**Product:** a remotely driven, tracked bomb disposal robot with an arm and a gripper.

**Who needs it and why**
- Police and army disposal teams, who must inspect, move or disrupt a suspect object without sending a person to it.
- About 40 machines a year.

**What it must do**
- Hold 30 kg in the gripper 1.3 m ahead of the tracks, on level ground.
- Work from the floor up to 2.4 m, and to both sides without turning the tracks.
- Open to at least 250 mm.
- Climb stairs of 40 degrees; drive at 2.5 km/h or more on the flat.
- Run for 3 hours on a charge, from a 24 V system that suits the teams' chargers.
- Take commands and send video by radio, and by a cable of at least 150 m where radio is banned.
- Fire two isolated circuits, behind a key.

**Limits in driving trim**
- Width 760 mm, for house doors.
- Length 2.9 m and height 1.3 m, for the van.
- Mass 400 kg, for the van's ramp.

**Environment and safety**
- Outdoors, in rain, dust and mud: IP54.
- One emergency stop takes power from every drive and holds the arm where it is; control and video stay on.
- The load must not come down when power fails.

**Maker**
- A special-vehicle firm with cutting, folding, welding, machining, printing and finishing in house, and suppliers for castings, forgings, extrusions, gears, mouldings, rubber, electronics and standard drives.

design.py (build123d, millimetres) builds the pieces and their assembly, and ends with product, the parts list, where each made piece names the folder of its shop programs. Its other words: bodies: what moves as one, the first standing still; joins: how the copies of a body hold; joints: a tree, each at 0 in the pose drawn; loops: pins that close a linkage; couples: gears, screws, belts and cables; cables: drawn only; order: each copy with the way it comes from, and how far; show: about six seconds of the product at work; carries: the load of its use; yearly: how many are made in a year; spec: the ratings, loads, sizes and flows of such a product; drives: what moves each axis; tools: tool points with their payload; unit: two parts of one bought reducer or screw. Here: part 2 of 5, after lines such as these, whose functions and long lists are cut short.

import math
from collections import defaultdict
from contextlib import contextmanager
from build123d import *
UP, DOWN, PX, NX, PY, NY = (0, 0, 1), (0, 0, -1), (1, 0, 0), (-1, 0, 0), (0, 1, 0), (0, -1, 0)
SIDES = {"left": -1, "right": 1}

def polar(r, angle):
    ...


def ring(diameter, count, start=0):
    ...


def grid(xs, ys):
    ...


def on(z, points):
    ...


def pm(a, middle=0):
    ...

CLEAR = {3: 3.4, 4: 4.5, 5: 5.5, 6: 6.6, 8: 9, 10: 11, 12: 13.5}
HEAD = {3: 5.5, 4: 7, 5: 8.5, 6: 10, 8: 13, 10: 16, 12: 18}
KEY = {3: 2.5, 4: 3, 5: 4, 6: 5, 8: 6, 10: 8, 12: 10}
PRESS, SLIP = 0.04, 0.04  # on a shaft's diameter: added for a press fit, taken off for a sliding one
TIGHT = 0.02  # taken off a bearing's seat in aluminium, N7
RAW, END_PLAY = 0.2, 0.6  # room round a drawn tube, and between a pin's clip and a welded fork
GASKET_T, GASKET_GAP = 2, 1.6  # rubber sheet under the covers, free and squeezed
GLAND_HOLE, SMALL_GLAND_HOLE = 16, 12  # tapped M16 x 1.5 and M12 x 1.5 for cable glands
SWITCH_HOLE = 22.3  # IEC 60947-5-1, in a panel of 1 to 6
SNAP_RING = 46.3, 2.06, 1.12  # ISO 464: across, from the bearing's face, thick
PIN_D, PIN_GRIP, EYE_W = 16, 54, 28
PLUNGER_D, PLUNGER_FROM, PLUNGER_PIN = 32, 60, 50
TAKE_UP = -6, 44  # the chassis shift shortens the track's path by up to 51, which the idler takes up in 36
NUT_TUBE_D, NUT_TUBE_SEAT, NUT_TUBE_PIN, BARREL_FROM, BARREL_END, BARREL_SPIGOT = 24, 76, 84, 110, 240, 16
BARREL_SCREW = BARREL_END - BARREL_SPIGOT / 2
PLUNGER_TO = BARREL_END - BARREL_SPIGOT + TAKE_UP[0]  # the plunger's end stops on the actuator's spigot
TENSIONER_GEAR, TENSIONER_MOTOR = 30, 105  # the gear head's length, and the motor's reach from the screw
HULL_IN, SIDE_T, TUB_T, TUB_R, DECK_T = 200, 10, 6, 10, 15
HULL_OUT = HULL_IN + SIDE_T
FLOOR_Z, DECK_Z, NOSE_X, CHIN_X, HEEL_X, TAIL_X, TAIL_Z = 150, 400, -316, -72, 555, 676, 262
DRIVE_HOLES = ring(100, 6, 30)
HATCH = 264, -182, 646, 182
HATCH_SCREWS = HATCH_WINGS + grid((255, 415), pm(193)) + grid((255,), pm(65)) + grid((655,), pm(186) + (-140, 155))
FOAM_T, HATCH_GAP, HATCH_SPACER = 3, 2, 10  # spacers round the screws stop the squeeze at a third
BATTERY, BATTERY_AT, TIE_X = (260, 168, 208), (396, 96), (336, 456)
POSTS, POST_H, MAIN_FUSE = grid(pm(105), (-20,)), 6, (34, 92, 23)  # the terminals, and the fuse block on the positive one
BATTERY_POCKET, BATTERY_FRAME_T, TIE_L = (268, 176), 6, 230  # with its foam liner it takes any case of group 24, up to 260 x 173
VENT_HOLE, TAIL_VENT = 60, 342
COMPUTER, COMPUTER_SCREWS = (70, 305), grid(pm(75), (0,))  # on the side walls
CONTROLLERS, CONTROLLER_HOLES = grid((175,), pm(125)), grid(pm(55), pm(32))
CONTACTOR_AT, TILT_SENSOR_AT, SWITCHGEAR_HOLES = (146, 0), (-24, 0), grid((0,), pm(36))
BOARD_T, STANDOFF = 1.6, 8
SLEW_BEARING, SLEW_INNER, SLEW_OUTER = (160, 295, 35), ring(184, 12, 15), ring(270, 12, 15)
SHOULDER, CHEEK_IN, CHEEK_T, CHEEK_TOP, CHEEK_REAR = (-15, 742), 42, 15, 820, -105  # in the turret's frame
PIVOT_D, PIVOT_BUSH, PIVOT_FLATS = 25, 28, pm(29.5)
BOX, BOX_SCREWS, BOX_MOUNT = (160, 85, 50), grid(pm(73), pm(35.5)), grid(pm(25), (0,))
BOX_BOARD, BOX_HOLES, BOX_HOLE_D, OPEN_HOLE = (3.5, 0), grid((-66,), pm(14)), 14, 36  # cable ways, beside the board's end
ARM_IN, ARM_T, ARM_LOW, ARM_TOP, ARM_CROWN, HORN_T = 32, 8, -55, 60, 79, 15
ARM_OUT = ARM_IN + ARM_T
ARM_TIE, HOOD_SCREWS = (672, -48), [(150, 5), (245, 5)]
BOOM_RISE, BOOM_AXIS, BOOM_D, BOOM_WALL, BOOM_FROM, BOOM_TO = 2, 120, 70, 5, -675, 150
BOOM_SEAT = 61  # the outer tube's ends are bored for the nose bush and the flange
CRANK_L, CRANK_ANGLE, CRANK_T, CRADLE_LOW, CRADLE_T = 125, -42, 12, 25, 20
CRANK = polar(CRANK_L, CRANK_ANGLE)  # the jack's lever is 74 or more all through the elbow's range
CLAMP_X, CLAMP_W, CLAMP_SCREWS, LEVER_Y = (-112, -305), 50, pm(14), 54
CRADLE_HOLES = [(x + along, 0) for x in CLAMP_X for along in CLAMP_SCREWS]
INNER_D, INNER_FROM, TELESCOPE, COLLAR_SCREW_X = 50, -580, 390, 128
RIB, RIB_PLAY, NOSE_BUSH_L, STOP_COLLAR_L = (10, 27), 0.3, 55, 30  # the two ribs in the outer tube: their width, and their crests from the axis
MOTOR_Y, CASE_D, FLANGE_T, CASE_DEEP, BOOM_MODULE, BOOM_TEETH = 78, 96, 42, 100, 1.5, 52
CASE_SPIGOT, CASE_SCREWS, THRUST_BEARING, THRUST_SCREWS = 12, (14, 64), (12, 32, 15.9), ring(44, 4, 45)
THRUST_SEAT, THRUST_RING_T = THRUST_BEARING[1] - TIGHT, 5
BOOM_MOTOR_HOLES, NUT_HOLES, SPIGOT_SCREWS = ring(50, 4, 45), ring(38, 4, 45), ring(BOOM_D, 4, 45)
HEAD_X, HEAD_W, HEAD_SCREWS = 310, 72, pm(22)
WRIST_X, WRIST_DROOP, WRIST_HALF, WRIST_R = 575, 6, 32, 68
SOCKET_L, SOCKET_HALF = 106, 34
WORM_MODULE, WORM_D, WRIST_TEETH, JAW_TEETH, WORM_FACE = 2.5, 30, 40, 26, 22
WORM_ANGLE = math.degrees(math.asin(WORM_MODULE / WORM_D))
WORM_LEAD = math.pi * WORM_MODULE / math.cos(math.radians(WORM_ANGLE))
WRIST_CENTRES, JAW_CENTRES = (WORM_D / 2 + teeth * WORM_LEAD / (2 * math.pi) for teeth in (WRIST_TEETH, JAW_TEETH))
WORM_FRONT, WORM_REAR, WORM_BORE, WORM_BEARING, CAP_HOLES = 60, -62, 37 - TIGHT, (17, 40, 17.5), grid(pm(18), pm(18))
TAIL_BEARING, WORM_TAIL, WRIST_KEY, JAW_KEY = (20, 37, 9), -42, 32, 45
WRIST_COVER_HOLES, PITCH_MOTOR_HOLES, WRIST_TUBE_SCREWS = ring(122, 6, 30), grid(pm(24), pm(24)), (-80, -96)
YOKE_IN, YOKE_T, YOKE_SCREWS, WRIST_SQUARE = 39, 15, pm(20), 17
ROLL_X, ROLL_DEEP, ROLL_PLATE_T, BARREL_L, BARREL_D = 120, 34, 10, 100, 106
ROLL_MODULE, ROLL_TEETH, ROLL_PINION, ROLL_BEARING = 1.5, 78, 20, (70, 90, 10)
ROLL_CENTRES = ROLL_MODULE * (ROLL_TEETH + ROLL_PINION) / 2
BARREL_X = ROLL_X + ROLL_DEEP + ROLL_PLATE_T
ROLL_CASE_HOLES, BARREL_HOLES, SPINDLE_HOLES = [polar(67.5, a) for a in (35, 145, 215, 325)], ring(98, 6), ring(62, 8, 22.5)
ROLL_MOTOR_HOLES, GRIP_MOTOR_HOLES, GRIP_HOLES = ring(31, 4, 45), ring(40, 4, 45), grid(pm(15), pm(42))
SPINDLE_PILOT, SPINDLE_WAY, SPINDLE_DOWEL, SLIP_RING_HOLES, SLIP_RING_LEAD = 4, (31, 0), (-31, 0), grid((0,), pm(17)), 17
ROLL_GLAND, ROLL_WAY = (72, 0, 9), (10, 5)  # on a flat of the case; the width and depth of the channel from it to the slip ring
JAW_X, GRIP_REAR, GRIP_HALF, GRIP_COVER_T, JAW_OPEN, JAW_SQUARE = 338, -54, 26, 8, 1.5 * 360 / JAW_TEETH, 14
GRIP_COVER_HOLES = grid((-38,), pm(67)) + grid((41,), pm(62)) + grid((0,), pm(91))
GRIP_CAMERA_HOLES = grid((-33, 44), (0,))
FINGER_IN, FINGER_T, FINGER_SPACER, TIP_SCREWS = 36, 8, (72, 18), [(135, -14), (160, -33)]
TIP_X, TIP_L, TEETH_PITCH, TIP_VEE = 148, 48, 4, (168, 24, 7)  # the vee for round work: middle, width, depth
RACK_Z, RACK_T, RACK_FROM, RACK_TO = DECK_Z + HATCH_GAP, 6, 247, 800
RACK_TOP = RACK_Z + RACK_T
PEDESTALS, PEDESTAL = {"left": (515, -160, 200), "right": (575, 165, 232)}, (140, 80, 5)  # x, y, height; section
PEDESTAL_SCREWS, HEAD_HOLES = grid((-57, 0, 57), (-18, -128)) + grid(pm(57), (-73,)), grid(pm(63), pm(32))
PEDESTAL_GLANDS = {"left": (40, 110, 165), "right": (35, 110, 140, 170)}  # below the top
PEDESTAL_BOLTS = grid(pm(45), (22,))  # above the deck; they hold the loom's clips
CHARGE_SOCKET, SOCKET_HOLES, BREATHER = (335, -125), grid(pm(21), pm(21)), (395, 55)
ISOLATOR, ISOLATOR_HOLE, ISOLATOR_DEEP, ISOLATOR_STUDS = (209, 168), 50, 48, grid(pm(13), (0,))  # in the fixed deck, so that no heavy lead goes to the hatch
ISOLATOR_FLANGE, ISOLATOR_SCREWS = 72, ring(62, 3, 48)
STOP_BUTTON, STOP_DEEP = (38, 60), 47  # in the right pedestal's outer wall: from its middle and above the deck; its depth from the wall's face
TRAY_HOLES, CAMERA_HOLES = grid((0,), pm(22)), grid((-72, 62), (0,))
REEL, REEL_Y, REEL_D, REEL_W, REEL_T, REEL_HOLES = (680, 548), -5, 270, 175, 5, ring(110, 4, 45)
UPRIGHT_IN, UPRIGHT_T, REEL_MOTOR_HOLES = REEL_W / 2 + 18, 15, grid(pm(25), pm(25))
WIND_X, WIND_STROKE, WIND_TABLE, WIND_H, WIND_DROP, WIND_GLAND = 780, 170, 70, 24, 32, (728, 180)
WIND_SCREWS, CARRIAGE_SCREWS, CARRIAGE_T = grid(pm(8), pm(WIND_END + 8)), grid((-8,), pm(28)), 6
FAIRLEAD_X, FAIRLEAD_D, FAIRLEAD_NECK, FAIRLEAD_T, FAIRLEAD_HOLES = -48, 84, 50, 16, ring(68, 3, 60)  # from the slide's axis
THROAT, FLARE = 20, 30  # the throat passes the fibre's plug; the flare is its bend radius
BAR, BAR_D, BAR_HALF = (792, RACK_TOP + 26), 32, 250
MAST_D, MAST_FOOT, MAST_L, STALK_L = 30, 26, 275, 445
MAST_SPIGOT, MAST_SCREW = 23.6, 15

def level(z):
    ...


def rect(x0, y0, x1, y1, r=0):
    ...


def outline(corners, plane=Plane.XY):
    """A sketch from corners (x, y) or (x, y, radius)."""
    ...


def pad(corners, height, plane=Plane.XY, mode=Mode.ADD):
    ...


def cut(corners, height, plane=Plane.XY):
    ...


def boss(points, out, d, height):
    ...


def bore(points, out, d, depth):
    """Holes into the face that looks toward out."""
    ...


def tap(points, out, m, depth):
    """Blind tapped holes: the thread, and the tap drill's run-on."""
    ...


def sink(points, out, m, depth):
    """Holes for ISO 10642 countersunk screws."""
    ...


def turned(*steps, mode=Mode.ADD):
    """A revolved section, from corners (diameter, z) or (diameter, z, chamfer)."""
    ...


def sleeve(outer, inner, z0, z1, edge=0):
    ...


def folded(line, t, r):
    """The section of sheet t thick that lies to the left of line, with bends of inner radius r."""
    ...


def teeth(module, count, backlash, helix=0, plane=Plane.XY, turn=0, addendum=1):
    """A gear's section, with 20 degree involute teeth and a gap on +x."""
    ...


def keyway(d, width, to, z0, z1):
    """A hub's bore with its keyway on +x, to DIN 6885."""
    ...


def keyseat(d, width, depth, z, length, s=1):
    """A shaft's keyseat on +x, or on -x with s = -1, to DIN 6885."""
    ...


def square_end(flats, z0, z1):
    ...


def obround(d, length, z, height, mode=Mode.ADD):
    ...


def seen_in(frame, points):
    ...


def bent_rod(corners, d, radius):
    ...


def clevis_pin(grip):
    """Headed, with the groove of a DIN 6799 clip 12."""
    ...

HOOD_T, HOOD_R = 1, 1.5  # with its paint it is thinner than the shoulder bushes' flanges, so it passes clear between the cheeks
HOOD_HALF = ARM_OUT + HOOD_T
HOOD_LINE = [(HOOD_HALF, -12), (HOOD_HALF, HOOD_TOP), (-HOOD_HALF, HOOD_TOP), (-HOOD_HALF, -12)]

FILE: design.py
def make_arm_hood():
    """Covers the roof's seams, and keeps the jack's pin in."""
    with BuildPart() as hood:
        pad(folded(HOOD_LINE, HOOD_T, HOOD_R), 200, level(70))
        for s in SIDES.values():
            bore([(s * HOOD_HALF, z, x) for x, z in HOOD_SCREWS], (s, 0, 0), CLEAR[5], HOOD_T)
    return hood.part


def plain_pin(d, half):
    turned((0, -half), (d, -half, 1), (d, half, 1), (0, half))


PIVOT_HALF = CHEEK_IN + CHEEK_T - 0.5


def make_pivot_pin():
    """It slides in by hand, and two set screws on its flats make it turn with the link. The cheeks' covers keep it in at the shoulder, and two washers at the elbow."""
    with BuildPart() as pin:
        plain_pin(PIVOT_D - SLIP, PIVOT_HALF)
        for z in PIVOT_FLATS:
            keyseat(PIVOT_D - SLIP, 8, 1, z, 16)
        for way in (-1, 1):
            tap([(0, 0, way * PIVOT_HALF)], (0, 0, way), 8, 18)
    return pin.part


def make_jack_pin():
    with BuildPart() as pin:
        plain_pin(PIN_D - SLIP, ARM_OUT - 0.3)
    return pin.part


def make_lift_pin():
    with BuildPart() as pin:
        clevis_pin(2 * (ARM_OUT + HORN_T))
    return pin.part


# ---------------------------------------------------------------- boom

def make_cradle_bar():
    with BuildPart() as bar:
        pad(rect(-385, -35, 15, 35, 8), CRADLE_T)
        bore(on(CRADLE_T, CRADLE_HOLES), UP, CLEAR[10], CRADLE_T)
    return bar.part


def make_cradle_crank():
    """Its tail runs under the cradle's bar as a rib, as far as the rear clamp."""
    with BuildPart() as crank:
        tail, nose = CLAMP_X[1] - CLAMP_W / 2, seen_in(Rot(0, 0, CRANK_ANGLE), grid((CRANK_L + 20,), pm(20)))
        pad([(tail, CRADLE_LOW), (tail, CRADLE_LOW - 12, 6), (-20, -30, 60), *[(*corner, 18) for corner in nose], (15, CRADLE_LOW)], CRANK_T)
        bore([(0, 0, CRANK_T)], UP, PIVOT_D, CRANK_T)
        bore(on(CRANK_T, [CRANK]), UP, PIN_D, CRANK_T)
    return crank.part


PIVOT_BOSS_L = ARM_OUT - 2 - PIN_GRIP / 2


def make_cradle_boss():  # the upper arm has the same two at the shoulder
    with BuildPart() as stub:
        sleeve(40, PIVOT_D, 0, PIVOT_BOSS_L)
        bore([(20, 0, PIVOT_BOSS_L / 2)], PX, 6, 9)
    return stub.part


CLAMP_FOOT, EAR = BOOM_AXIS - CRADLE_LOW - CRADLE_T, 17


def make_boom_clamp():
    with BuildPart() as clamp:
        with BuildSketch():
            Circle(BOOM_D / 2 + 9)
            Polygon((-35, -CLAMP_FOOT), (35, -CLAMP_FOOT), (35, -EAR), (LEVER_Y + 11, -EAR), (LEVER_Y + 11, EAR), (-35, EAR), align=None)
            offset(amount=6.5)
            offset(amount=-6.5)
        extrude(amount=CLAMP_W)
        bore([(0, 0, CLAMP_W)], UP, BOOM_D, CLAMP_W)
        cut(rect(0, -1.5, LEVER_Y + 12, 1.5), CLAMP_W)
        bore([(LEVER_Y, EAR, CLAMP_W / 2)], PY, CLEAR[8], EAR)
        bore([(LEVER_Y, -EAR, CLAMP_W / 2)], NY, 8, EAR)
        tap([(0, -CLAMP_FOOT, CLAMP_W / 2 + z) for z in CLAMP_SCREWS], NY, 10, 23)
    return clamp.part


def radial(points, z):
    """Each point on a round face, with its outward direction."""
    return [((x, y, z), tuple(Vector(x, y).normalized())) for x, y in points]


def make_outer_tube():
    """An extruded tube, whose two inner ribs keep the wrist from turning."""
    with BuildPart() as tube:
        inner, rear, front = BOOM_D - 2 * BOOM_WALL, BOOM_FROM + FLANGE_SPIGOT + 1, BOOM_TO - NOSE_BUSH_L - 1
        turned((BOOM_SEAT, BOOM_FROM, 0.5), (BOOM_D, BOOM_FROM), (BOOM_D, BOOM_TO), (BOOM_SEAT, BOOM_TO, 0.5), (BOOM_SEAT, front), (inner, front), (inner, rear), (BOOM_SEAT, rear))
        for at, out in radial(SPIGOT_SCREWS, BOOM_FROM + 18):
            bore([at], out, CLEAR[6], BOOM_WALL + 1)
        bore([(0, -BOOM_D / 2, COLLAR_SCREW_X)], NY, CLEAR[10], BOOM_WALL + 1)
        for s in SIDES.values():  # ribs
            pad(rect(s * RIB[1], -RIB[0] / 2, s * (inner / 2 + 2), RIB[0] / 2, 0.5), front - rear, level(rear))
    return tube.part


def make_nose_bush():
    with BuildPart() as bush:
        d, way = BOOM_SEAT - 2 * SLIP, INNER_D + RAW + 0.1
        turned((way, -NOSE_BUSH_L, 1), (d, -NOSE_BUSH_L, 1), (d, 0), (BOOM_D - 0.5, 0), (BOOM_D - 0.5, 5), (way, 5, 0.5))
        bore([(0, -BOOM_SEAT / 2, COLLAR_SCREW_X - BOOM_TO)], NY, 7.2, 7)
    return bush.part


COLLAR_D = 90


def make_nose_collar():
    with BuildPart() as collar:
        turned((BOOM_D + RAW, -42, 1), (COLLAR_D, -42, 2), (COLLAR_D, 17, 3), (INNER_D + 3, 17), (INNER_D + 3, 13), (60, 13), (60, 5), (BOOM_D + RAW, 5))
        bore([(0, -COLLAR_D / 2, COLLAR_SCREW_X - BOOM_TO)], NY, 10, 11)
        bore([(0, COLLAR_D / 2, COLLAR_SCREW_X - BOOM_TO)], PY, 8, 11)
    return collar.part


INNER_TO = WRIST_X + WORM_REAR - 2


def make_inner_tube():
    with BuildPart() as tube:
        sleeve(INNER_D, INNER_D - 2 * BOOM_WALL, INNER_FROM, INNER_TO)
        for s in SIDES.values():
            bore([(s * INNER_D / 2, 0, WRIST_X + x) for x in WRIST_TUBE_SCREWS], (s, 0, 0), 5, BOOM_WALL + 1)
            bore([(0, s * INNER_D / 2, INNER_FROM + 14)], (0, s, 0), CLEAR[6], BOOM_WALL + 1)
    return tube.part


GROOVE = RIB[0] + RIB_PLAY, RIB[1] - RIB_PLAY  # its width, and its floor from the axis


def rib_grooves(z0, z1):
    for s in SIDES.values():
        cut(rect(s * GROOVE[1], -GROOVE[0] / 2, s * BOOM_D / 2, GROOVE[0] / 2), z1 - z0, level(z0))


def make_stop_collar():  # meets the nose bush at full stroke
    with BuildPart() as collar:
        sleeve(58, INNER_D + RAW, 0, STOP_COLLAR_L, 0.5)
        rib_grooves(0, STOP_COLLAR_L)
    return collar.part


PISTON_D, PISTON_L, FLANGE_SPIGOT = BOOM_D - 2 * BOOM_WALL - 0.6, 46, 34
PISTON_SKIRT = INNER_FROM - BOOM_FROM - FLANGE_SPIGOT  # it meets the boom flange when the telescope is in


def make_piston():  # its grooves run on the outer tube's ribs and take the wrist's torque
    with BuildPart() as piston:
        plug = INNER_D - 2 * BOOM_WALL - 0.4
        turned((28, -PISTON_L, 0.5), (50, -PISTON_L), (50, -PISTON_SKIRT, 0.5), (PISTON_D, -PISTON_SKIRT, 1), (PISTON_D, 0, 1), (plug, 0), (plug, 28, 1), (20, 28), (20, 0), (28, 0))
        tap(on(-PISTON_L, NUT_HOLES), DOWN, 5, 12)
        rib_grooves(-PISTON_SKIRT, 0)
        for s in SIDES.values():
            bore([(0, s * 20, 14)], (0, s, 0), 6, 12)
    return piston.part


def make_boom_flange():
    """Joins the outer tube, the lead screw's thrust bearing and the motor. z = 0 is the face on the tube."""
    with BuildPart() as flange:
        obround(CASE_D + 2, MOTOR_Y, CASE_SPIGOT - FLANGE_T, FLANGE_T - CASE_SPIGOT)
        obround(CASE_D - 8.3, MOTOR_Y, -FLANGE_T, CASE_SPIGOT)
        boss([(0, 0, 0)], UP, BOOM_SEAT - 0.1, FLANGE_SPIGOT)
        bore([(0, 0, -FLANGE_T)], DOWN, THRUST_SEAT, THRUST_BEARING[2])
        bore([(0, 0, FLANGE_SPIGOT)], UP, 24, FLANGE_SPIGOT + FLANGE_T)
        bore([(MOTOR_Y, 0, 0)], UP, 36, FLANGE_T)
        bore(on(0, seen_in(Pos(MOTOR_Y, 0), BOOM_MOTOR_HOLES)), UP, CLEAR[5], FLANGE_T)
        for s in SIDES.values():
            tap([(x, s * (CASE_D - 8.3) / 2, CASE_SPIGOT / 2 - FLANGE_T) for x in CASE_SCREWS], (0, s, 0), 4, 10)
        tap(on(-FLANGE_T, THRUST_SCREWS), DOWN, 5, 12)
        for (x, y, z), out in radial(SPIGOT_SCREWS, 18):
            tap([Vector(x, y, z) - Vector(out) * (BOOM_D - BOOM_SEAT) / 2], out, 6, 13.5)
    return flange.part


def make_thrust_ring():
    with BuildPart() as keeper:
        sleeve(60, 26, 0, THRUST_RING_T)
        sink(on(THRUST_RING_T, THRUST_SCREWS), UP, 5, THRUST_RING_T)
    return keeper.part


def make_gear_case():
    with BuildPart() as case:
        obround(CASE_D, MOTOR_Y, 0, CASE_DEEP)
        chamfer(case.edges().group_by(Axis.Z)[-1], 2)
        obround(CASE_D - 8, MOTOR_Y, 0, CASE_DEEP - 4, Mode.SUBTRACT)
        for s in SIDES.values():
            bore([(x, s * CASE_D / 2, CASE_SPIGOT / 2) for x in CASE_SCREWS], (0, s, 0), CLEAR[4], 4)
    return case.part


def make_boom_gear():
    with BuildPart() as gear:
        extrude(teeth(BOOM_MODULE, BOOM_TEETH, 0.12), 12)
        boss([(0, 0, 12)], UP, 18, 8)
        keyway(12, 4, 7.8, 0, 20)
    return gear.part


HEAD_FLAT, HEAD_EAR, HEAD_BOX = 33, -43, -46


def make_head_clamp():
    with BuildPart() as clamp:
        pad([(HEAD_FLAT, -62, 3), (HEAD_FLAT, HEAD_FLAT, 3), (-54, HEAD_FLAT, 3), (-54, -18, 3), (-20, -36, 15), (5, -62, 6)], HEAD_W)
        bore([(0, 0, HEAD_W)], UP, INNER_D, HEAD_W)
        cut(rect(-55, -1.5, 0, 1.5), HEAD_W)
        bore([(HEAD_EAR, HEAD_FLAT, HEAD_W / 2 + z) for z in HEAD_SCREWS], PY, CLEAR[6], HEAD_FLAT)
        tap([(HEAD_EAR, -1.5, HEAD_W / 2 + z) for z in HEAD_SCREWS], PY, 6, 14)
        tap([(HEAD_FLAT, HEAD_BOX, HEAD_W / 2 + z) for z, _ in BOX_MOUNT], PX, 6, 14)
    return clamp.part


# ---------------------------------------------------------------- wrist and gripper

def worm_seats(z, middle, rear):
    """The bores for a worm along x, at height z: its bearing and cap in front."""
    bore([(WORM_FRONT, z, middle)], PX, WORM_BORE, WORM_FRONT - rear)
    bore([(WORM_FRONT, z, middle)], PX, WORM_BEARING[1], WORM_BEARING[2])
    tap([(WORM_FRONT, z + a, middle + b) for a, b in CAP_HOLES], PX, 5, 12)


def make_wrist_housing():
    with BuildPart() as housing:
        width, top = 2 * WRIST_HALF, WRIST_CENTRES + 31
        with BuildSketch():
            Circle(WRIST_R)
            Polygon((-SOCKET_L, -SOCKET_HALF), (0, -SOCKET_HALF), (WORM_FRONT, 0), (WORM_FRONT, top), (WORM_REAR, top), (WORM_REAR, 0), (-SOCKET_L, 0), align=None)
            offset(amount=11)
            offset(amount=-11)
            Polygon((-SOCKET_L, 0), (0, 0), (0, SOCKET_HALF), (-SOCKET_L, SOCKET_HALF), align=None)
        extrude(amount=width)
        bore([(0, 0, width)], UP, 110, width)
        worm_seats(WRIST_CENTRES, WRIST_HALF, WORM_REAR)
        tap([(WORM_REAR, WRIST_CENTRES + a, WRIST_HALF + b) for a, b in PITCH_MOTOR_HOLES], NX, 5, 12)
        bore([(-SOCKET_L, 0, WRIST_HALF)], NX, INNER_D + RAW, SOCKET_L + INNER_TO - WRIST_X)
        for z, out in ((width, UP), (0, DOWN)):
            tap(on(z, WRIST_COVER_HOLES), out, 5, 10)
            bore(on(z, grid(WRIST_TUBE_SCREWS, (0,))), out, CLEAR[5], 9)
    return housing.part


def make_wrist_cover():
    with BuildPart() as cover:
        seat, spigot = 47 - TIGHT, 110 - 3 * SLIP
        turned((seat, -16, 0.5), (spigot, -16, 1), (spigot, 0), (2 * WRIST_R, 0), (2 * WRIST_R, 6, 0.5), (35, 6, 0.5), (35, -4), (seat, -4))
        sink(on(6, WRIST_COVER_HOLES), UP, 5, 6)
    return cover.part


def worm_flank(d):
    """Half the width of the worm's groove at diameter d."""
    return WORM_LEAD / 4 + 0.12 + (d - WORM_D) / 2 * math.tan(math.radians(20))


def make_worm():
    with BuildPart() as worm:
        tip, root, seat = WORM_D + 2 * WORM_MODULE, WORM_D - 2.5 * WORM_MODULE, WORM_FRONT - WORM_BEARING[2]
        journal, collar = TAIL_BEARING[0], WORM_TAIL + TAIL_BEARING[2]
        turned((0, -55), (14, -55, 0.5), (14, WORM_TAIL), (journal, WORM_TAIL, 0.5), (journal, collar), (24, collar), (24, -28), (22, -28), (22, -20), (tip, -20),
               (tip, 20), (22, 20), (22, seat), (17, seat), (17, WORM_FRONT - 0.5, 0.5), (0, WORM_FRONT - 0.5))
        square_end(10 - SLIP, -55, WORM_TAIL)
        tap([(0, 0, WORM_FRONT - 0.5)], UP, 8, 18)
        gap = outline([(d / 2, way * worm_flank(d)) for d, way in ((root, -1), (tip + 1, -1), (tip + 1, 1), (root, 1))], Plane.XZ)
        groove = Solid.sweep(gap.face(), Edge.make_helix(WORM_LEAD, WORM_LEAD, WORM_D / 2), is_frenet=True)
        for k in range(-3, 3):
            add(Pos(0, 0, k * WORM_LEAD) * groove, mode=Mode.SUBTRACT)
    return worm.part


def worm_wheel(count, hub, half):  # a throated wheel, whose hollow flanks wrap the worm; they are drawn helical
    twist = 360 * WORM_FACE * math.tan(math.radians(WORM_ANGLE)) / (count * WORM_LEAD)
    section = teeth(WORM_MODULE, count, 0.15, WORM_ANGLE, level(-WORM_FACE / 2), -twist / 2, 1.4)
    add(Solid.extrude_linear_with_rotation(section.face(), (0, 0, 0), (0, 0, WORM_FACE), twist))
    Torus(count * WORM_LEAD / (2 * math.pi) + WORM_D / 2, WORM_D / 2 - WORM_MODULE, mode=Mode.SUBTRACT)
    boss([(0, 0, -half)], UP, hub, 2 * half)


def make_wrist_wheel():
    with BuildPart() as wheel:
        worm_wheel(WRIST_TEETH, 40, WRIST_HALF - 17)
        for way in (-1, 1):
            boss([(0, 0, way * (WRIST_HALF - 17))], (0, 0, way), 32, 1)
        bore([(0, 0, WRIST_KEY / 2)], UP, 25, WRIST_KEY)
        cut(rect(-15.8, -4, 15.8, 4), WRIST_KEY, level(-WRIST_KEY / 2))  # two keyways, DIN 6885
    return wheel.part


def make_jaw_wheel():
    with BuildPart() as wheel:
        worm_wheel(JAW_TEETH, 34, GRIP_HALF - 1.7)
        keyway(20, 6, 12.8, -GRIP_HALF, GRIP_HALF)
    return wheel.part


def make_worm_cap():
    with BuildPart() as cap:
        turned((32, 0, 0.5), (62, 0, 0.5), (62, 6, 1), (38, 6), (38, 16, 2), (0, 16), (0, 13), (32, 13))
        bore(on(6, CAP_HOLES), UP, CLEAR[5], 6)
    return cap.part


def squared_shaft(d, flats, shoulder, end, m):
    turned((0, -end), (d, -end, 0.5), (d, end, 0.5), (0, end))
    for way in (-1, 1):
        square_end(flats - 0.1, *sorted((way * shoulder, way * end)))
        tap([(0, 0, way * end)], (0, 0, way), m, 2 * m + 2)


def make_wrist_shaft():
    with BuildPart() as shaft:
        squared_shaft(25, WRIST_SQUARE, YOKE_IN, YOKE_IN + YOKE_T - 0.5, 8)
        for s in (-1, 1):
            keyseat(25, 8, 4, 0, WRIST_KEY, s)
    return shaft.part


def make_jaw_shaft():
    with BuildPart() as shaft:
        squared_shaft(20 - SLIP, JAW_SQUARE, FINGER_IN, FINGER_IN + FINGER_T - 0.5, 8)
        keyseat(20, 6, 3.5, 0, JAW_KEY)
    return shaft.part


def make_yoke_arm():
    with BuildPart() as arm:
        pad([(-34, -34, 33), (ROLL_X, -42), (ROLL_X, 42), (-34, 34, 33)], YOKE_T)
        cut(rect(-WRIST_SQUARE / 2, -WRIST_SQUARE / 2, WRIST_SQUARE / 2, WRIST_SQUARE / 2), YOKE_T)
        tap([(ROLL_X, z, YOKE_T / 2) for z in YOKE_SCREWS], PX, 8, 18)
    return arm.part


def roll_outline(r, lobe, z):
    """Round the roll gear and its pinion, with straight flanks."""
    slope = math.degrees(math.asin((r - lobe) / ROLL_CENTRES))
    (x0, y0), (x1, y1) = polar(r, slope), polar(lobe, slope)
    y1 += ROLL_CENTRES
    with BuildSketch(level(z)) as section:
        with BuildLine():
            ThreePointArc((-x0, y0), (0, -r), (x0, y0))
            Line((x0, y0), (x1, y1))
            ThreePointArc((x1, y1), (0, ROLL_CENTRES + lobe), (-x1, y1))
            Line((-x1, y1), (-x0, y0))
        make_face()
    return section.sketch


def make_roll_case():
    with BuildPart() as case:
        extrude(roll_outline(73, 23, 0), ROLL_DEEP)
        extrude(roll_outline(62, 19, 10), ROLL_DEEP, mode=Mode.SUBTRACT)
        tap(on(ROLL_DEEP, ROLL_CASE_HOLES), UP, 5, 12)
        bore(on(10, grid(pm(YOKE_IN + YOKE_T / 2), YOKE_SCREWS)), UP, CLEAR[8], 10)
        bore(on(10, SLIP_RING_HOLES), UP, 4.8, 10)  # with room for the stator to centre itself on its rotor
        flat, (wide, deep) = ROLL_GLAND[0], ROLL_WAY
        cut(rect(flat, -20, flat + 2, 20), ROLL_DEEP)
        cut(rect(SLIP_RING_LEAD - wide / 2, -wide / 2, 62, wide / 2, 4.5), deep, level(10 - deep))
        bore([ROLL_GLAND], PX, SMALL_GLAND_HOLE, 10)
        bore([ROLL_GLAND], PX, SMALL_GLAND_HOLE - 1.5, 14)
    return case.part


def make_roll_plate():
    with BuildPart() as plate:
        extrude(roll_outline(73, 23, 0), ROLL_PLATE_T)
        bore([(0, 0, ROLL_PLATE_T)], UP, 82, ROLL_PLATE_T)
        bore([(0, ROLL_CENTRES, ROLL_PLATE_T)], UP, 22, ROLL_PLATE_T)
        bore(on(ROLL_PLATE_T, ROLL_CASE_HOLES), UP, CLEAR[5], ROLL_PLATE_T)
        sink(on(0, BARREL_HOLES), DOWN, 4, ROLL_PLATE_T)
        sink(on(0, seen_in(Pos(0, ROLL_CENTRES), ROLL_MOTOR_HOLES)), DOWN, 3, ROLL_PLATE_T)
    return plate.part


def make_roll_barrel():
    with BuildPart() as barrel:
        seat, wide = ROLL_BEARING[1] - TIGHT, ROLL_BEARING[2]
        turned((seat, 0, 0.5), (BARREL_D, 0, 0.5), (BARREL_D, BARREL_L, 2), (seat, BARREL_L, 0.5), (seat, BARREL_L - wide), (84, BARREL_L - wide), (84, wide), (seat, wide))
        tap(on(0, BARREL_HOLES), DOWN, 4, 11)
    return barrel.part


SPINDLE_END = JAW_X + GRIP_REAR - BARREL_X

def make_roll_spindle():
    with BuildPart() as spindle:
        d, wall = ROLL_BEARING[0], SPINDLE_END + WORM_REAR - GRIP_REAR
        turned((54, -SPINDLE_PILOT, 0.5), (d - SLIP, -SPINDLE_PILOT, 0.5), (d - SLIP, 0), (d, 0), (d, BARREL_L), (76, BARREL_L), (76, BARREL_L + 4), (BARREL_D, BARREL_L + 4, 1), (BARREL_D, SPINDLE_END, 1), (26, SPINDLE_END), (26, wall), (54, wall))
        tap(on(-SPINDLE_PILOT, SPINDLE_HOLES), DOWN, 4, 13)
        bore(on(-SPINDLE_PILOT, [SPINDLE_DOWEL]), DOWN, 3, 9)
        bore(on(-SPINDLE_PILOT, [SPINDLE_WAY]), DOWN, 4.5, 50)  # the camera's cable way, drilled from both ends
        bore(on(SPINDLE_END, [SPINDLE_WAY]), UP, 5, SPINDLE_END + SPINDLE_PILOT - 50)
        sink(on(SPINDLE_END, GRIP_MOTOR_HOLES), UP, 5, SPINDLE_END - wall)
        sink(on(BARREL_L + 4, GRIP_HOLES), DOWN, 5, SPINDLE_END - BARREL_L - 4)
    return spindle.part


def make_roll_spacer():  # faced 0.05 longer than the barrel's shoulders, so that the gear's screws clamp only the inner rings
    with BuildPart() as spacer:
        sleeve(76, ROLL_BEARING[0] + 0.1, ROLL_BEARING[2], BARREL_L - ROLL_BEARING[2], 0.3)
    return spacer.part


ROLL_GEAR_L = 28


def make_roll_gear():
    with BuildPart() as gear:
        extrude(teeth(ROLL_MODULE, ROLL_TEETH, 0.12), 14)
        boss([(0, 0, 14)], UP, 76, ROLL_GEAR_L - 14)
        bore([(0, 0, ROLL_GEAR_L)], UP, 54, ROLL_GEAR_L)
        bore(on(ROLL_GEAR_L, SPINDLE_HOLES), UP, CLEAR[4], ROLL_GEAR_L)
        bore([(0, 0, ROLL_GEAR_L)], UP, ROLL_BEARING[0], SPINDLE_PILOT + 1)
        bore(on(ROLL_GEAR_L - SPINDLE_PILOT - 1, [SPINDLE_DOWEL]), UP, 3, 7)
        cut(rect(0, -4, SPINDLE_WAY[0] + 2.5, 4), ROLL_GEAR_L)  # for the camera's cable
    return gear.part


def make_roll_pinion():
    with BuildPart() as pinion:
        extrude(teeth(ROLL_MODULE, ROLL_PINION, 0.12), 14)
        keyway(10, 3, 6.4, 0, 14)
    return pinion.part


def gripper_outline():
    top = JAW_CENTRES + 50
    return [(GRIP_REAR, -55, 10), (-28, -top, 30), (32, -top, 30), (WORM_FRONT, -40, 10), (WORM_FRONT, 40, 10), (32, top, 30), (-28, top, 30), (GRIP_REAR, 55, 10)]


def make_gripper_case():
    with BuildPart() as case:
        width = 2 * GRIP_HALF
        pad(gripper_outline(), width)
        bore(on(width, grid((0,), pm(JAW_CENTRES))), UP, 74, width)
        cut(rect(-24, -20, 24, 20), width)
        worm_seats(0, GRIP_HALF, GRIP_REAR)
        tap([(GRIP_REAR, z, GRIP_HALF + y) for y, z in GRIP_HOLES], NX, 5, 12)
        for z, out in ((width, UP), (0, DOWN)):
            tap(on(z, GRIP_COVER_HOLES), out, 5, 11)
    return case.part


def make_gripper_cover():
    with BuildPart() as cover:
        pad(gripper_outline(), GRIP_COVER_T)
        bore(on(GRIP_COVER_T, grid((0,), pm(JAW_CENTRES))), UP, 23, GRIP_COVER_T)
        sink(on(GRIP_COVER_T, GRIP_COVER_HOLES), UP, 5, GRIP_COVER_T)
        bore(on(GRIP_COVER_T, GRIP_CAMERA_HOLES), UP, 4, GRIP_COVER_T)
        cut(rect(GRIP_REAR - 1, -4, GRIP_REAR + 14, 4), GRIP_COVER_T)  # for the camera's cable
    return cover.part


def make_finger_plate():
    with BuildPart() as finger:
        pad([(-24, -20, 20), (22, -20, 25), (72, 4, 60), (150, -44, 8), (176, -44, 9), (176, -26, 8), (82, 44, 70), (-24, 22, 20)], FINGER_T)
        cut(rect(-JAW_SQUARE / 2, -JAW_SQUARE / 2, JAW_SQUARE / 2, JAW_SQUARE / 2), FINGER_T)
        bore(on(FINGER_T, [FINGER_SPACER] + TIP_SCREWS), UP, CLEAR[6], FINGER_T)
    return finger.part


def make_finger_spacer():
    with BuildPart() as spacer:
        plain_pin(16, FINGER_IN)
        for way in (-1, 1):
            tap([(0, 0, way * FINGER_IN)], (0, 0, way), 6, 15)
    return spacer.part


TIP_GROOVES = [TIP_X + TEETH_PITCH * k for k in (1, 9, 10, 11)]


def make_finger_tip():
    with BuildPart() as tip:
        face, end = -JAW_CENTRES, TIP_X + TIP_L
        middle, wide, deep = TIP_VEE
        pad([(TIP_X, face), (middle - wide / 2, face), (middle, face + deep, 10.5), (middle + wide / 2, face), (end, face), (end, face + 7, 2), (138, -3, 6), (122, -8, 6)], 2 * FINGER_IN, level(-FINGER_IN))
        for x in TIP_GROOVES:  # serrations
            cut([(x - 1.5, face), (x + 1.5, face), (x, face + 1.5)], 2 * FINGER_IN, level(-FINGER_IN))
        for way in (-1, 1):
            tap(on(way * FINGER_IN, TIP_SCREWS), (0, 0, way), 6, 15)
    return tip.part


# ---------------------------------------------------------------- rear deck

def make_rear_deck():
    with BuildPart() as deck:
        pad(rect(RACK_FROM, -HULL_OUT, RACK_TO, HULL_OUT, 8), RACK_T)
        bore(on(RACK_T, HATCH_SCREWS), UP, CLEAR[6], RACK_T)
        bore(on(RACK_T, [at[:2] for at in PEDESTALS.values()] + [CHARGE_SOCKET]), UP, OPEN_HOLE, RACK_T)
        bore(on(RACK_T, seen_in(Pos(*CHARGE_SOCKET), SOCKET_HOLES)), UP, 4, RACK_T)
        bore(on(RACK_T, [BREATHER]), UP, VENT_HOLE, RACK_T)
        left, right = pm((WIND_STROKE + THROAT) / 2 + 2, REEL_Y)  # the fibre doesn't touch this window
        cut(rect(TAIL_X + 22, left, RACK_TO - 35, right, 8), RACK_T)
        bore(on(RACK_T, seen_in(Pos(WIND_X, REEL_Y), WIND_SCREWS)), UP, 5, RACK_T)
        bore(on(RACK_T, [WIND_GLAND]), UP, GLAND_HOLE, RACK_T)
    return deck.part


def make_hatch_gasket():  # closed-cell EPDM
    with BuildPart() as gasket:
        pad(rect(RACK_FROM, -HULL_OUT + 2, TAIL_X - 2, HULL_OUT - 2, 8), FOAM_T)
        cut(rect(*HATCH, 6), FOAM_T)
        bore(on(FOAM_T, HATCH_SCREWS), UP, HATCH_SPACER, FOAM_T)
    return gasket.part


def make_deck_stay():
    with BuildPart() as stay:
        pad([(TAIL_X, RACK_Z), (TAIL_X, 300), (TAIL_X + 14, 300), (RACK_TO - 6, RACK_Z - 14), (RACK_TO - 6, RACK_Z)], 6)
        cut([(TAIL_X + 12, RACK_Z - 12, 4), (TAIL_X + 12, 320, 4), (RACK_TO - 26, RACK_Z - 12, 4)], 6)
    return stay.part


def make_bar_bracket():
    with BuildPart() as bracket:
        x, z = BAR
        pad([(x - 50, RACK_TOP), (x + 6, RACK_TOP), (x + 23, z - 10, 10), (x + 23, z + 23, 22), (x - 22, z + 23, 20)], 10)
        bore([(x, z, 10)], UP, BAR_D + 0.4, 10)
    return bracket.part


def make_rear_bar():
    with BuildPart() as bar:
        sleeve(BAR_D, BAR_D - 8, -BAR_HALF, BAR_HALF)
    return bar.part


def pedestal_glands(hand):
    """Places on the rear face, and its direction: x runs to the rear on the left pedestal and forward on the right one."""
    return [(-SIDES[hand] * PEDESTAL[0] / 2, -21, -z) for z in PEDESTAL_GLANDS[hand]], (-SIDES[hand], 0, 0)


def pedestal(hand):
    (long, wide, wall), height = PEDESTAL, PEDESTALS[hand][2]
    pad(rect(-long / 2, -wide / 2, long / 2, wide / 2, 3), height)
    cut(rect(wall - long / 2, wall - wide / 2, long / 2 - wall, wide / 2 - wall), height)
    cut(rect(-48, height - 116, 48, height - 30, 8), wall, Plane.XZ.offset(wide / 2 - wall))
    bore([(x, -wide / 2, height + z) for x, z in PEDESTAL_SCREWS], NY, 5, wall)
    bore([(x, -wide / 2, z) for x, z in PEDESTAL_BOLTS], NY, 8, wall)
    places, out = pedestal_glands(hand)
    bore([(x, y, height + z) for x, y, z in places], out, GLAND_HOLE, wall)


def make_left_pedestal():
    with BuildPart() as tube:
        pedestal("left")
    return tube.part


def make_right_pedestal():
    with BuildPart() as tube:
        pedestal("right")
        bore([(STOP_BUTTON[0], -PEDESTAL[1] / 2, STOP_BUTTON[1])], NY, SWITCH_HOLE, PEDESTAL[2])
    return tube.part


def make_pedestal_top():
    with BuildPart() as top:
        pad(rect(-PEDESTAL[0] / 2 - 4, -PEDESTAL[1] / 2 - 4, PEDESTAL[0] / 2 + 4, PEDESTAL[1] / 2 + 4, 4), RACK_T)
        bore(on(RACK_T, HEAD_HOLES), UP, 5, RACK_T)
        bore([(0, 0, RACK_T)], UP, 20, RACK_T)
    return top.part


RADIO_HOLES = grid(pm(30), (-73,))


def make_pedestal_gasket():
    with BuildPart() as gasket:
        pad(rect(-62, -133, 62, -13, 5), GASKET_T)
        cut(rect(-52, -123, 52, -23, 3), GASKET_T)
        bore(on(GASKET_T, PEDESTAL_SCREWS), UP, CLEAR[5], GASKET_T)
    return gasket.part


def make_pedestal_cover():
    with BuildPart() as cover:
        pad(rect(-67, -138, 67, -6, 3), 3)
        bore(on(3, PEDESTAL_SCREWS), UP, CLEAR[5], 3)
        bore(on(3, RADIO_HOLES), UP, CLEAR[4], 3)
    return cover.part


TRAY_LINE, TRAY_SHEET, TRAY_R = [(-90, 0), (82, 0), (82, 105), (148, 105)], 3, 4


def make_camera_tray():
    with BuildPart() as tray:
        pad(folded(TRAY_LINE, TRAY_SHEET, TRAY_R), 64, level(-32))
        bore([(x, 3, y) for x, y in TRAY_HOLES + CAMERA_HOLES], PY, CLEAR[6], 3)
        bore([(82, 38, 0)], PX, 30, 3)  # for the camera's plug
    return tray.part


def make_reel_upright():
    with BuildPart() as upright:
        x, z = REEL
        pad([(x - 35, RACK_TOP), (x + 55, RACK_TOP), (x + 35, z + 35, 12), (x - 35, z + 35, 12)], UPRIGHT_T)
        bore(on(UPRIGHT_T, [REEL]), UP, 23, UPRIGHT_T)
        bore(on(UPRIGHT_T, seen_in(Pos(*REEL), REEL_MOTOR_HOLES)), UP, 5, UPRIGHT_T)
    return upright.part


def make_reel_core():
    with BuildPart() as core:
        sleeve(120, 100, -REEL_W / 2, REEL_W / 2)
        for way in (-1, 1):
            tap(on(way * REEL_W / 2, REEL_HOLES), (0, 0, way), 5, 13)
        bore([(60, 0, 0)], PX, 12.5, 11)
    return core.part


def make_reel_flange():
    with BuildPart() as flange:
        sleeve(REEL_D, 40, 0, REEL_T)
        bore(on(REEL_T, REEL_HOLES + ring(205, 6, 20)), UP, CLEAR[5], REEL_T)
    return flange.part


REEL_HUB = UPRIGHT_IN - REEL_W / 2 - REEL_T - 2


def make_reel_hub():
    with BuildPart() as hub:
        turned((12, -4), (39.7, -4, 1), (39.7, 0), (124, 0), (124, 5, 1), (36, 5), (36, REEL_HUB, 0.5), (12, REEL_HUB))
        keyway(12, 4, 7.8, -4, REEL_HUB)
        bore(on(5, REEL_HOLES), UP, CLEAR[5], 5)
    return hub.part


FOOT_W, FOOT_EAR = 44, 35


def make_mast_foot():
    """Clamps on the rear bar with its ear forward, so that its mast folds flat to the rear: the lamp first, then the video mast."""
    with BuildPart() as foot:
        pad([(-22, -22, 21), (FOOT_EAR + 10, -16, 3), (FOOT_EAR + 10, 16, 3), (22, 16, 5.5), (22, 66, 3), (-22, 66, 3)], FOOT_W)
        bore([(0, 0, FOOT_W)], UP, BAR_D, FOOT_W)
        cut(rect(0, -1.5, FOOT_EAR + 11, 1.5), FOOT_W)
        bore([(FOOT_EAR, 16, FOOT_W / 2)], PY, CLEAR[8], 16)
        bore([(FOOT_EAR, 0, FOOT_W / 2)], PY, 8, 20)
        bore([(0, 66, FOOT_W / 2)], PY, MAST_D + RAW, 66 - MAST_FOOT)
        bore([(0, 48, FOOT_W)], UP, 6, 9)
    return foot.part


def mast_tube(long):
    sleeve(MAST_D, MAST_D - 6, 0, long)
    bore([(0, MAST_D / 2, long - MAST_SCREW)], PY, CLEAR[5], 4)


def make_mast():
    with BuildPart() as mast:
        mast_tube(MAST_L)
    return mast.part


def make_lamp_stalk():
    with BuildPart() as stalk:
        mast_tube(STALK_L)
    return stalk.part


def make_fairlead_carriage():
    with BuildPart() as carriage:
        r = FAIRLEAD_D / 2
        pad([(FAIRLEAD_X - r, -r, r - 2), (17, -r, 6), (17, r, 6), (FAIRLEAD_X - r, r, r - 2)], CARRIAGE_T)
        bore([(FAIRLEAD_X, 0, CARRIAGE_T)], UP, FAIRLEAD_NECK + 2 * RAW, CARRIAGE_T)
        bore(on(CARRIAGE_T, CARRIAGE_SCREWS + seen_in(Pos(FAIRLEAD_X, 0), FAIRLEAD_HOLES)), UP, CLEAR[5], CARRIAGE_T)
    return carriage.part


def make_fairlead():  # a bell mouth both ways; z = 0 is the face on the carriage
    with BuildPart() as fairlead:
        high, throat = FLARE + 2, FLARE - FAIRLEAD_T
        turned((0, -FAIRLEAD_T), (FAIRLEAD_D, -FAIRLEAD_T, 1), (FAIRLEAD_D, 0, 0.5), (FAIRLEAD_NECK, 0), (FAIRLEAD_NECK, high, 1), (0, high))
        with BuildSketch(Plane.XZ) as mouth:
            Polygon((0, -FAIRLEAD_T), (THROAT / 2 + FLARE, -FAIRLEAD_T), (THROAT / 2 + FLARE, high), (0, high), align=None)
            with Locations((THROAT / 2 + FLARE, throat)):
                Circle(FLARE, mode=Mode.SUBTRACT)
        revolve(mouth.sketch, Axis.Z, mode=Mode.SUBTRACT)
        tap(on(0, FAIRLEAD_HOLES), UP, 5, 8)
    return fairlead.part


GUIDE_ROD, GUIDE_R, GUIDE_W = 10, 20, 44
GUIDE_PATH = [(x, y * GUIDE_W / 2, 0) for x, y in [(0, -1), (97, -1), (97, 1), (0, 1)]]


def make_cable_guide():
    """Hangs behind the fairlead, and keeps a slack fibre from the tracks."""
    with BuildPart() as guide:
        bent_rod(GUIDE_PATH, GUIDE_ROD, GUIDE_R)
    return guide.part


# ---------------------------------------------------------------- bought parts

BUTTON = {4: (7.6, 2.2, 2.5), 5: (9.5, 2.75, 3), 6: (10.5, 3.3, 4), 8: (14, 4.4, 5)}  # ISO 7380: head, its height, key


def hexagon(flats, z, height, mode=Mode.ADD):
    with BuildSketch(level(z)) as section:
        RegularPolygon(flats / 2, 6, major_radius=False)
    extrude(section.sketch, height, mode=mode)


def make_screw(m, length):
    with BuildPart() as screw:
        turned((0, -length), (m, -length, 0.1 * m), (m, 0), (HEAD[m], 0), (HEAD[m], m, 0.1 * m), (0, m))
        hexagon(KEY[m], 0.45 * m, m, Mode.SUBTRACT)
    return screw.part


def make_button_screw(m, length):
    with BuildPart() as screw:
        d, high, key = BUTTON[m]
        turned((0, -length), (m, -length, 0.1 * m), (m, 0), (d, 0), (d, 0.2 * high), (0.8 * d, 0.65 * high), (0.5 * d, high), (0, high))
        hexagon(key, 0.3 * high, high, Mode.SUBTRACT)
    return screw.part


def make_sunk_screw(m, length):
    with BuildPart() as screw:
        turned((0, -length), (m, -length, 0.1 * m), (m, -0.62 * m), (2.24 * m, 0), (0, 0))
        hexagon(KEY[m] - 0.5 * (1 + (m > 4)), -0.44 * m, m, Mode.SUBTRACT)
    return screw.part


def make_set_screw(m, length):
    with BuildPart() as screw:
        turned((0, -length), (m, -length, 0.1 * m), (m, 0), (0, 0))
        hexagon(m / 2, -m / 2, m, Mode.SUBTRACT)
    return screw.part


def make_wheel_bolt():
    with BuildPart() as bolt:
        turned((0, -25), (10, -25, 1), (10, 0), (22.3, 0), (22.3, 1.5), (15, 3), (0, 3))
        hexagon(15, 3, 6.2)
    return bolt.part


def make_dog_screw():
    with BuildPart() as screw:
        turned((0, -25), (7, -25), (7, -20), (10, -20, 1), (10, 0, 1), (0, 0))
        hexagon(5, -5, 5, Mode.SUBTRACT)
    return screw.part


def make_nut(m, flats, high):
    with BuildPart() as nut:
        hexagon(flats, 0, high)
        bore([(0, 0, high)], UP, m, high)
    return nut.part


def make_ring(outer, inner, high):
    with BuildPart() as washer:
        sleeve(outer, inner, 0, high)
    return washer.part


def make_tie_rod():
    with BuildPart() as rod:
        sleeve(6, 0, -TIE_L, 0)
    return rod.part


def make_dowel(d, length):
    with BuildPart() as dowel:
        turned((0, 0), (d, 0, 0.1 * d), (d, length, 0.1 * d), (0, length))
    return dowel.part


def make_wing_screw():
    with BuildPart() as screw:
        turned((0, -16), (6, -16, 0.6), (6, 0), (14, 0), (14, 14, 1), (0, 14))
        pad(rect(-28, -4, 28, 4, 3), 8, level(8))
        pad(rect(-4, -16, 4, 16, 3), 8, level(8))
    return screw.part


def make_clip():
    with BuildPart() as clip:
        sleeve(23, 12, 0, 1.3)
        cut([(0, -5), (7, -5), (12, -7), (12, 7), (7, 5), (0, 5)], 1.3)
    return clip.part


def make_key(width, high, length):
    with BuildPart() as key:
        with BuildSketch():
            SlotOverall(length, width)
        extrude(amount=high)
    return key.part


def make_standoff():
    with BuildPart() as standoff:
        hexagon(5.5, 0, STANDOFF)
        boss([(0, 0, 0)], DOWN, 3, 6)
        bore([(0, 0, STANDOFF)], UP, 3, 6)
    return standoff.part


def make_gland():
    with BuildPart() as gland:
        turned((10, -8), (16, -8), (16, 0), (15, 0), (15, 7), (21, 7), (21, 19), (15, 25), (10, 25))
        hexagon(19, 0, 3.5)
        bore([(0, 0, 25)], UP, 10, 33)
    return gland.part


def make_small_gland():
    with BuildPart() as gland:
        turned((6.5, -8), (12, -8), (12, 5.5), (16.7, 5.5), (16.7, 16), (12, 22), (6.5, 22))
        hexagon(15, 0, 3.5)
        bore([(0, 0, 22)], UP, 6.5, 30)
    return gland.part


def make_bush(d, outer, length, flange, t):
    with BuildPart() as bush:
        turned((d + 0.1, t - length), (outer, t - length, 0.6), (outer, 0), (flange, 0), (flange, t), (d + 0.1, t, 0.4))
    return bush.part


def make_seal(d, outer, high):
    with BuildPart() as seal:
        turned((d, 1), (d + 3, 0.5), (d + 3, high - 2), (outer - 3, high - 2), (outer - 3, 0), (outer, 0, 0.5), (outer, high), (d + 2, high), (d, high - 1), (d + 1.5, high / 2))
    return seal.part


def make_inner_ring(d, outer, wide):
    with BuildPart() as race:
        land, ball = d + 0.32 * (outer - d), 0.14 * (outer - d)  # the row of balls is drawn as a ridge
        turned((d, 0, 0.3), (land, 0), (land, wide / 2 - ball), (land + 2 * ball, wide / 2), (land, wide / 2 + ball), (land, wide), (d, wide, 0.3))
    return race.part


def make_outer_ring(d, outer, wide, snap_ring=False):
    with BuildPart() as race:
        land, ball = d + 0.32 * (outer - d) + 0.2, 0.14 * (outer - d)
        turned((land, 0.3), (outer - 0.35 * (outer - d), 0), (outer, 0, 0.3), (outer, wide, 0.3), (outer - 0.35 * (outer - d), wide), (land, wide - 0.3),
               (land, wide / 2 + ball), (land + 2 * ball, wide / 2), (land, wide / 2 - ball))
        if snap_ring:
            across, start, thick = SNAP_RING
            sleeve(across, outer, wide - start - thick, wide - start)
    return race.part


def make_slew_outer_ring():
    with BuildPart() as race:
        _, outer, wide = SLEW_BEARING
        turned((228, 0), (outer, 0, 1.5), (outer, wide, 1.5), (228, wide), (228, wide / 2 + 9.9), (247.8, wide / 2), (228, wide / 2 - 9.9))
        bore(on(wide, SLEW_OUTER), UP, 17.5, 10.8)
        bore(on(wide, SLEW_OUTER), UP, 11, wide)
    return race.part


def make_slew_inner_ring():
    with BuildPart() as race:
        d, _, wide = SLEW_BEARING
        turned((d, 0, 1.5), (227, 0), (227, wide / 2 - 9.9), (247.3, wide / 2), (227, wide / 2 + 9.9), (227, wide), (d, wide, 1.5))
        bore(on(wide, SLEW_INNER), UP, 10, wide)
    return race.part


def make_v_ring():
    with BuildPart() as seal:
        turned((203, 5), (214, 5), (234, 0), (238, 0), (222, 7), (228, 8), (228, 14), (203, 14))
    return seal.part


def make_lever(stud, long, high):
    with BuildPart() as lever:
        turned((0, -stud), (8, -stud, 0.8), (8, 0), (16, 0), (16, 6), (20, 6), (17, high + 8, 2), (0, high + 8))
        for x, z, wide in ((0, 0, 13), (0.4 * long, 0.06 * long, 11), (long, 0.2 * long, 14)):
            with BuildSketch(Plane((x, 0, high + z), x_dir=PY, z_dir=PX)):
                Ellipse(wide / 2, 4.5)
        loft()
    return lever.part


def make_battery():
    with BuildPart() as battery:
        long, wide, high = BATTERY
        pad(rect(-long / 2, -wide / 2, long / 2, wide / 2, 6), high)
        boss(on(high, POSTS), UP, 16, POST_H)
        bore(on(high + POST_H, POSTS), UP, 8, 14)
        cut(rect(-60, -40, 60, 40, 12), 24, level(high - 24))
        pad(rect(-60, -11, 60, 11), 6, level(high - 6))  # handle
    return battery.part


def flanged_unit(long, wide, high, holes, m, ears):
    """A case on a foot plate that is longer by ears at each end."""
    pad(rect(-long / 2 - ears[0], -wide / 2 - ears[1], long / 2 + ears[0], wide / 2 + ears[1], 3), 4)
    pad(rect(-long / 2, -wide / 2, long / 2, wide / 2, 4), high)
    bore(on(4, holes), UP, CLEAR[m], 4)


def make_traction_controller():
    with BuildPart() as unit:
        flanged_unit(96, 78, 42, CONTROLLER_HOLES, 4, (14, 0))
        boss(on(42, grid((-36, -18, 0, 18, 36), (0,))), UP, 11, 7)  # terminals
    return unit.part


def make_contactor():
    with BuildPart() as unit:
        flanged_unit(44, 56, 66, SWITCHGEAR_HOLES, 4, (0, 15))
        boss(on(66, grid((0,), pm(15))), UP, 10, 10)
    return unit.part


def make_main_fuse():  # its bar lies on the terminal at z = 0
    with BuildPart() as block:
        wide, long, high = MAIN_FUSE
        pad(rect(-wide / 2, -16, wide / 2, long - 16, 4), high, level(1 - POST_H))
        bore([(0, 0, -POST_H)], DOWN, 18, POST_H)
        bore([(0, 0, high)], UP, 18, high - 3)
        bore([(0, 0, 3)], UP, CLEAR[8], 3)
    return block.part


def make_breaker():
    with BuildPart() as unit:
        flanged_unit(28, 58, 26, SWITCHGEAR_HOLES, 4, (0, 14))
        boss(on(26, grid((0,), pm(20))), UP, 10, 9)
    return unit.part


def make_tilt_sensor():
    with BuildPart() as unit:
        flanged_unit(28, 58, 22, SWITCHGEAR_HOLES, 4, (0, 14))
        boss([(0, 0, 22)], UP, 12, 12)  # socket
    return unit.part


def make_computer():
    with BuildPart() as unit:
        flanged_unit(126, 110, 44, COMPUTER_SCREWS, 6, (22, 0))
        for x in range(-45, 46, 15):  # fins
            cut(rect(x - 4, -55, x + 4, 55), 8, level(36))
    return unit.part


def make_radio():
    with BuildPart() as unit:
        pad(rect(-42, -110, 42, -36, 4), 30)
        bore(on(0, RADIO_HOLES), DOWN, 4, 8)
    return unit.part


def make_isolator():
    with BuildPart() as switch:
        body = ISOLATOR_HOLE - 1
        turned((0, -ISOLATOR_DEEP), (body, -ISOLATOR_DEEP, 2), (body, 0), (ISOLATOR_FLANGE, 0), (ISOLATOR_FLANGE, 5, 1), (50, 5), (46, 20, 3), (22, 20), (22, 26), (0, 26))
        pad(rect(-8, -28, 8, 28, 6), 12, level(26))  # handle
        boss(on(-ISOLATOR_DEEP, ISOLATOR_STUDS), DOWN, 10, 22)  # two studs M10, with their nuts
        with BuildSketch(level(-ISOLATOR_DEEP - 16)):
            with Locations(*ISOLATOR_STUDS):
                RegularPolygon(8, 6, major_radius=False)
        extrude(amount=8)
        bore(on(5, ISOLATOR_SCREWS), UP, CLEAR[4], 5)
    return switch.part


def make_isolator_gasket():
    with BuildPart() as gasket:
        boss([(0, 0, 0)], UP, ISOLATOR_FLANGE + 2, GASKET_T)
        bore([(0, 0, GASKET_T)], UP, ISOLATOR_HOLE, GASKET_T)
        bore(on(GASKET_T, ISOLATOR_SCREWS), UP, CLEAR[4], GASKET_T)
    return gasket.part


def make_stop_button():
    with BuildPart() as button:
        turned((0, -13), (22, -13, 1), (22, 0), (29.5, 0), (29.5, 11), (20, 11), (20, 20), (40, 20), (40, 39, 6), (0, 39))
    return button.part


def make_stop_contacts():  # z = 0 is the face on the wall's inside
    with BuildPart() as block:
        deep = STOP_DEEP - PEDESTAL[2]
        turned((0, -6), (29, -6), (29, 0, 0.5), (0, 0))  # ring nut
        pad(rect(-14.75, -14.75, 14.75, 14.75, 3), 9, level(-15))
        pad(rect(-10, -19, 10, 19, 1), deep - 15, level(-deep))
        bore([(0, 0, 0)], UP, 22, 10)
    return block.part


SOCKET_FLANGE = rect(-26, -26, 26, 26, 5)


def make_charge_socket():
    with BuildPart() as socket:
        body = OPEN_HOLE - 0.5
        pad(SOCKET_FLANGE, 4)
        turned((0, -26), (body, -26, 2), (body, 4), (46, 4), (46, 26, 3), (0, 26))
        pad(rect(-7, -30, 7, 30, 5), 12, level(26))  # the cap's grip
        bore(on(4, SOCKET_HOLES), UP, CLEAR[4], 4)
    return socket.part


def make_socket_gasket():
    with BuildPart() as gasket:
        pad(SOCKET_FLANGE, GASKET_T)
        bore([(0, 0, GASKET_T)], UP, OPEN_HOLE, GASKET_T)
        bore(on(GASKET_T, SOCKET_HOLES), UP, CLEAR[4], GASKET_T)
    return gasket.part


def make_breather():  # an inlet and an outlet of 12 cm2 each carry off the batteries' gas, to EN 62485-2
    with BuildPart() as vent:
        d = VENT_HOLE - 0.2
        turned((54, -8), (d, -8, 1), (d, 0), (70, 0), (70, 3), (d, 3), (d, 14), (74, 14), (74, 9), (78, 9), (78, 17, 2), (0, 17), (0, 14), (54, 14))
        with BuildSketch(level(4)):
            with PolarLocations(0, 3, angular_range=180):
                Rectangle(64, 20)
        extrude(amount=10, mode=Mode.SUBTRACT)
    return vent.part


# The tensioner's screw actuator, in the tensioner's frame, with its motor on +x
NUT_TUBE_END, NUT_L = PLUNGER_TO - 2, 25
SCREW_COLLAR = NUT_TUBE_END - NUT_L - TAKE_UP[1]  # it meets the nut at full stroke
TENSIONER_HOLES = [((0, s * PLUNGER_D / 2, BARREL_SCREW), (0, s, 0)) for s in SIDES.values()]


def make_tensioner_nut():
    with BuildPart() as tube:
        floor, nut = SCREW_COLLAR - 7 + TAKE_UP[0], NUT_TUBE_END - NUT_L
        turned((0, NUT_TUBE_SEAT), (NUT_TUBE_D, NUT_TUBE_SEAT, 2), (NUT_TUBE_D, NUT_TUBE_END, 1), (14.1, NUT_TUBE_END), (14.1, nut), (18, nut), (18, floor), (0, floor))
        bore([(0, NUT_TUBE_D / 2, NUT_TUBE_PIN)], PY, 6, NUT_TUBE_D)
    return tube.part


def make_tensioner_actuator():
    with BuildPart() as unit:
        spigot, face, end = PLUNGER_D - SLIP, BARREL_END - BARREL_SPIGOT, BARREL_END + TENSIONER_GEAR
        turned((0, SCREW_COLLAR - 6), (17.9, SCREW_COLLAR - 6), (17.9, SCREW_COLLAR), (14, SCREW_COLLAR), (14, face), (spigot, face, 1), (spigot, BARREL_END), (52, BARREL_END, 1), (52, end, 4), (0, end))
        middle = BARREL_END + TENSIONER_GEAR / 2
        boss([(0, 0, middle)], PX, 26, 32)
        boss([(30, 0, middle)], PX, 40, TENSIONER_MOTOR - 44)
        boss([(TENSIONER_MOTOR - 14, 0, middle)], PX, 34, 14)  # end cap
        for at, out in TENSIONER_HOLES:
            bore([at], out, 6, 9)
    return unit.part


# The track drive, from the hull's outer face: z = 0 there, and the unit lies inside
def make_drive_gearbox():
    with BuildPart() as gearbox:
        turned((50.4, -SIDE_T), (124, -SIDE_T, 2), (124, -82, 3), (0, -82), (0, -58), (56.4, -58), (56.4, -50), (50.4, -50))
        bore(on(-SIDE_T, DRIVE_HOLES), UP, 8, 20)
    return gearbox.part


def make_drive_output():
    with BuildPart() as output:
        turned((0, -57.8), (56, -57.8), (56, -50.2), (50, -50.2), (50, -SIDE_T - 0.5), (0, -SIDE_T - 0.5))
        keyway(30, 8, 18.3, -48, -SIDE_T)
    return output.part


def make_drive_motor():
    with BuildPart() as motor:
        turned((0, -82), (112, -82), (112, -158, 3), (0, -158))
        boss([(0, 0, -120)], PX, 40, 62)  # terminal box
    return motor.part


def make_drive_brake():
    with BuildPart() as brake:
        turned((0, -158), (87, -158), (87, -192, 3), (52, -192), (52, -205, 2), (0, -205))  # with the encoder
    return brake.part


# The shift actuator, from its post, on the rod's axis
SHIFT_TUBE, SHIFT_ROD = -605, 28
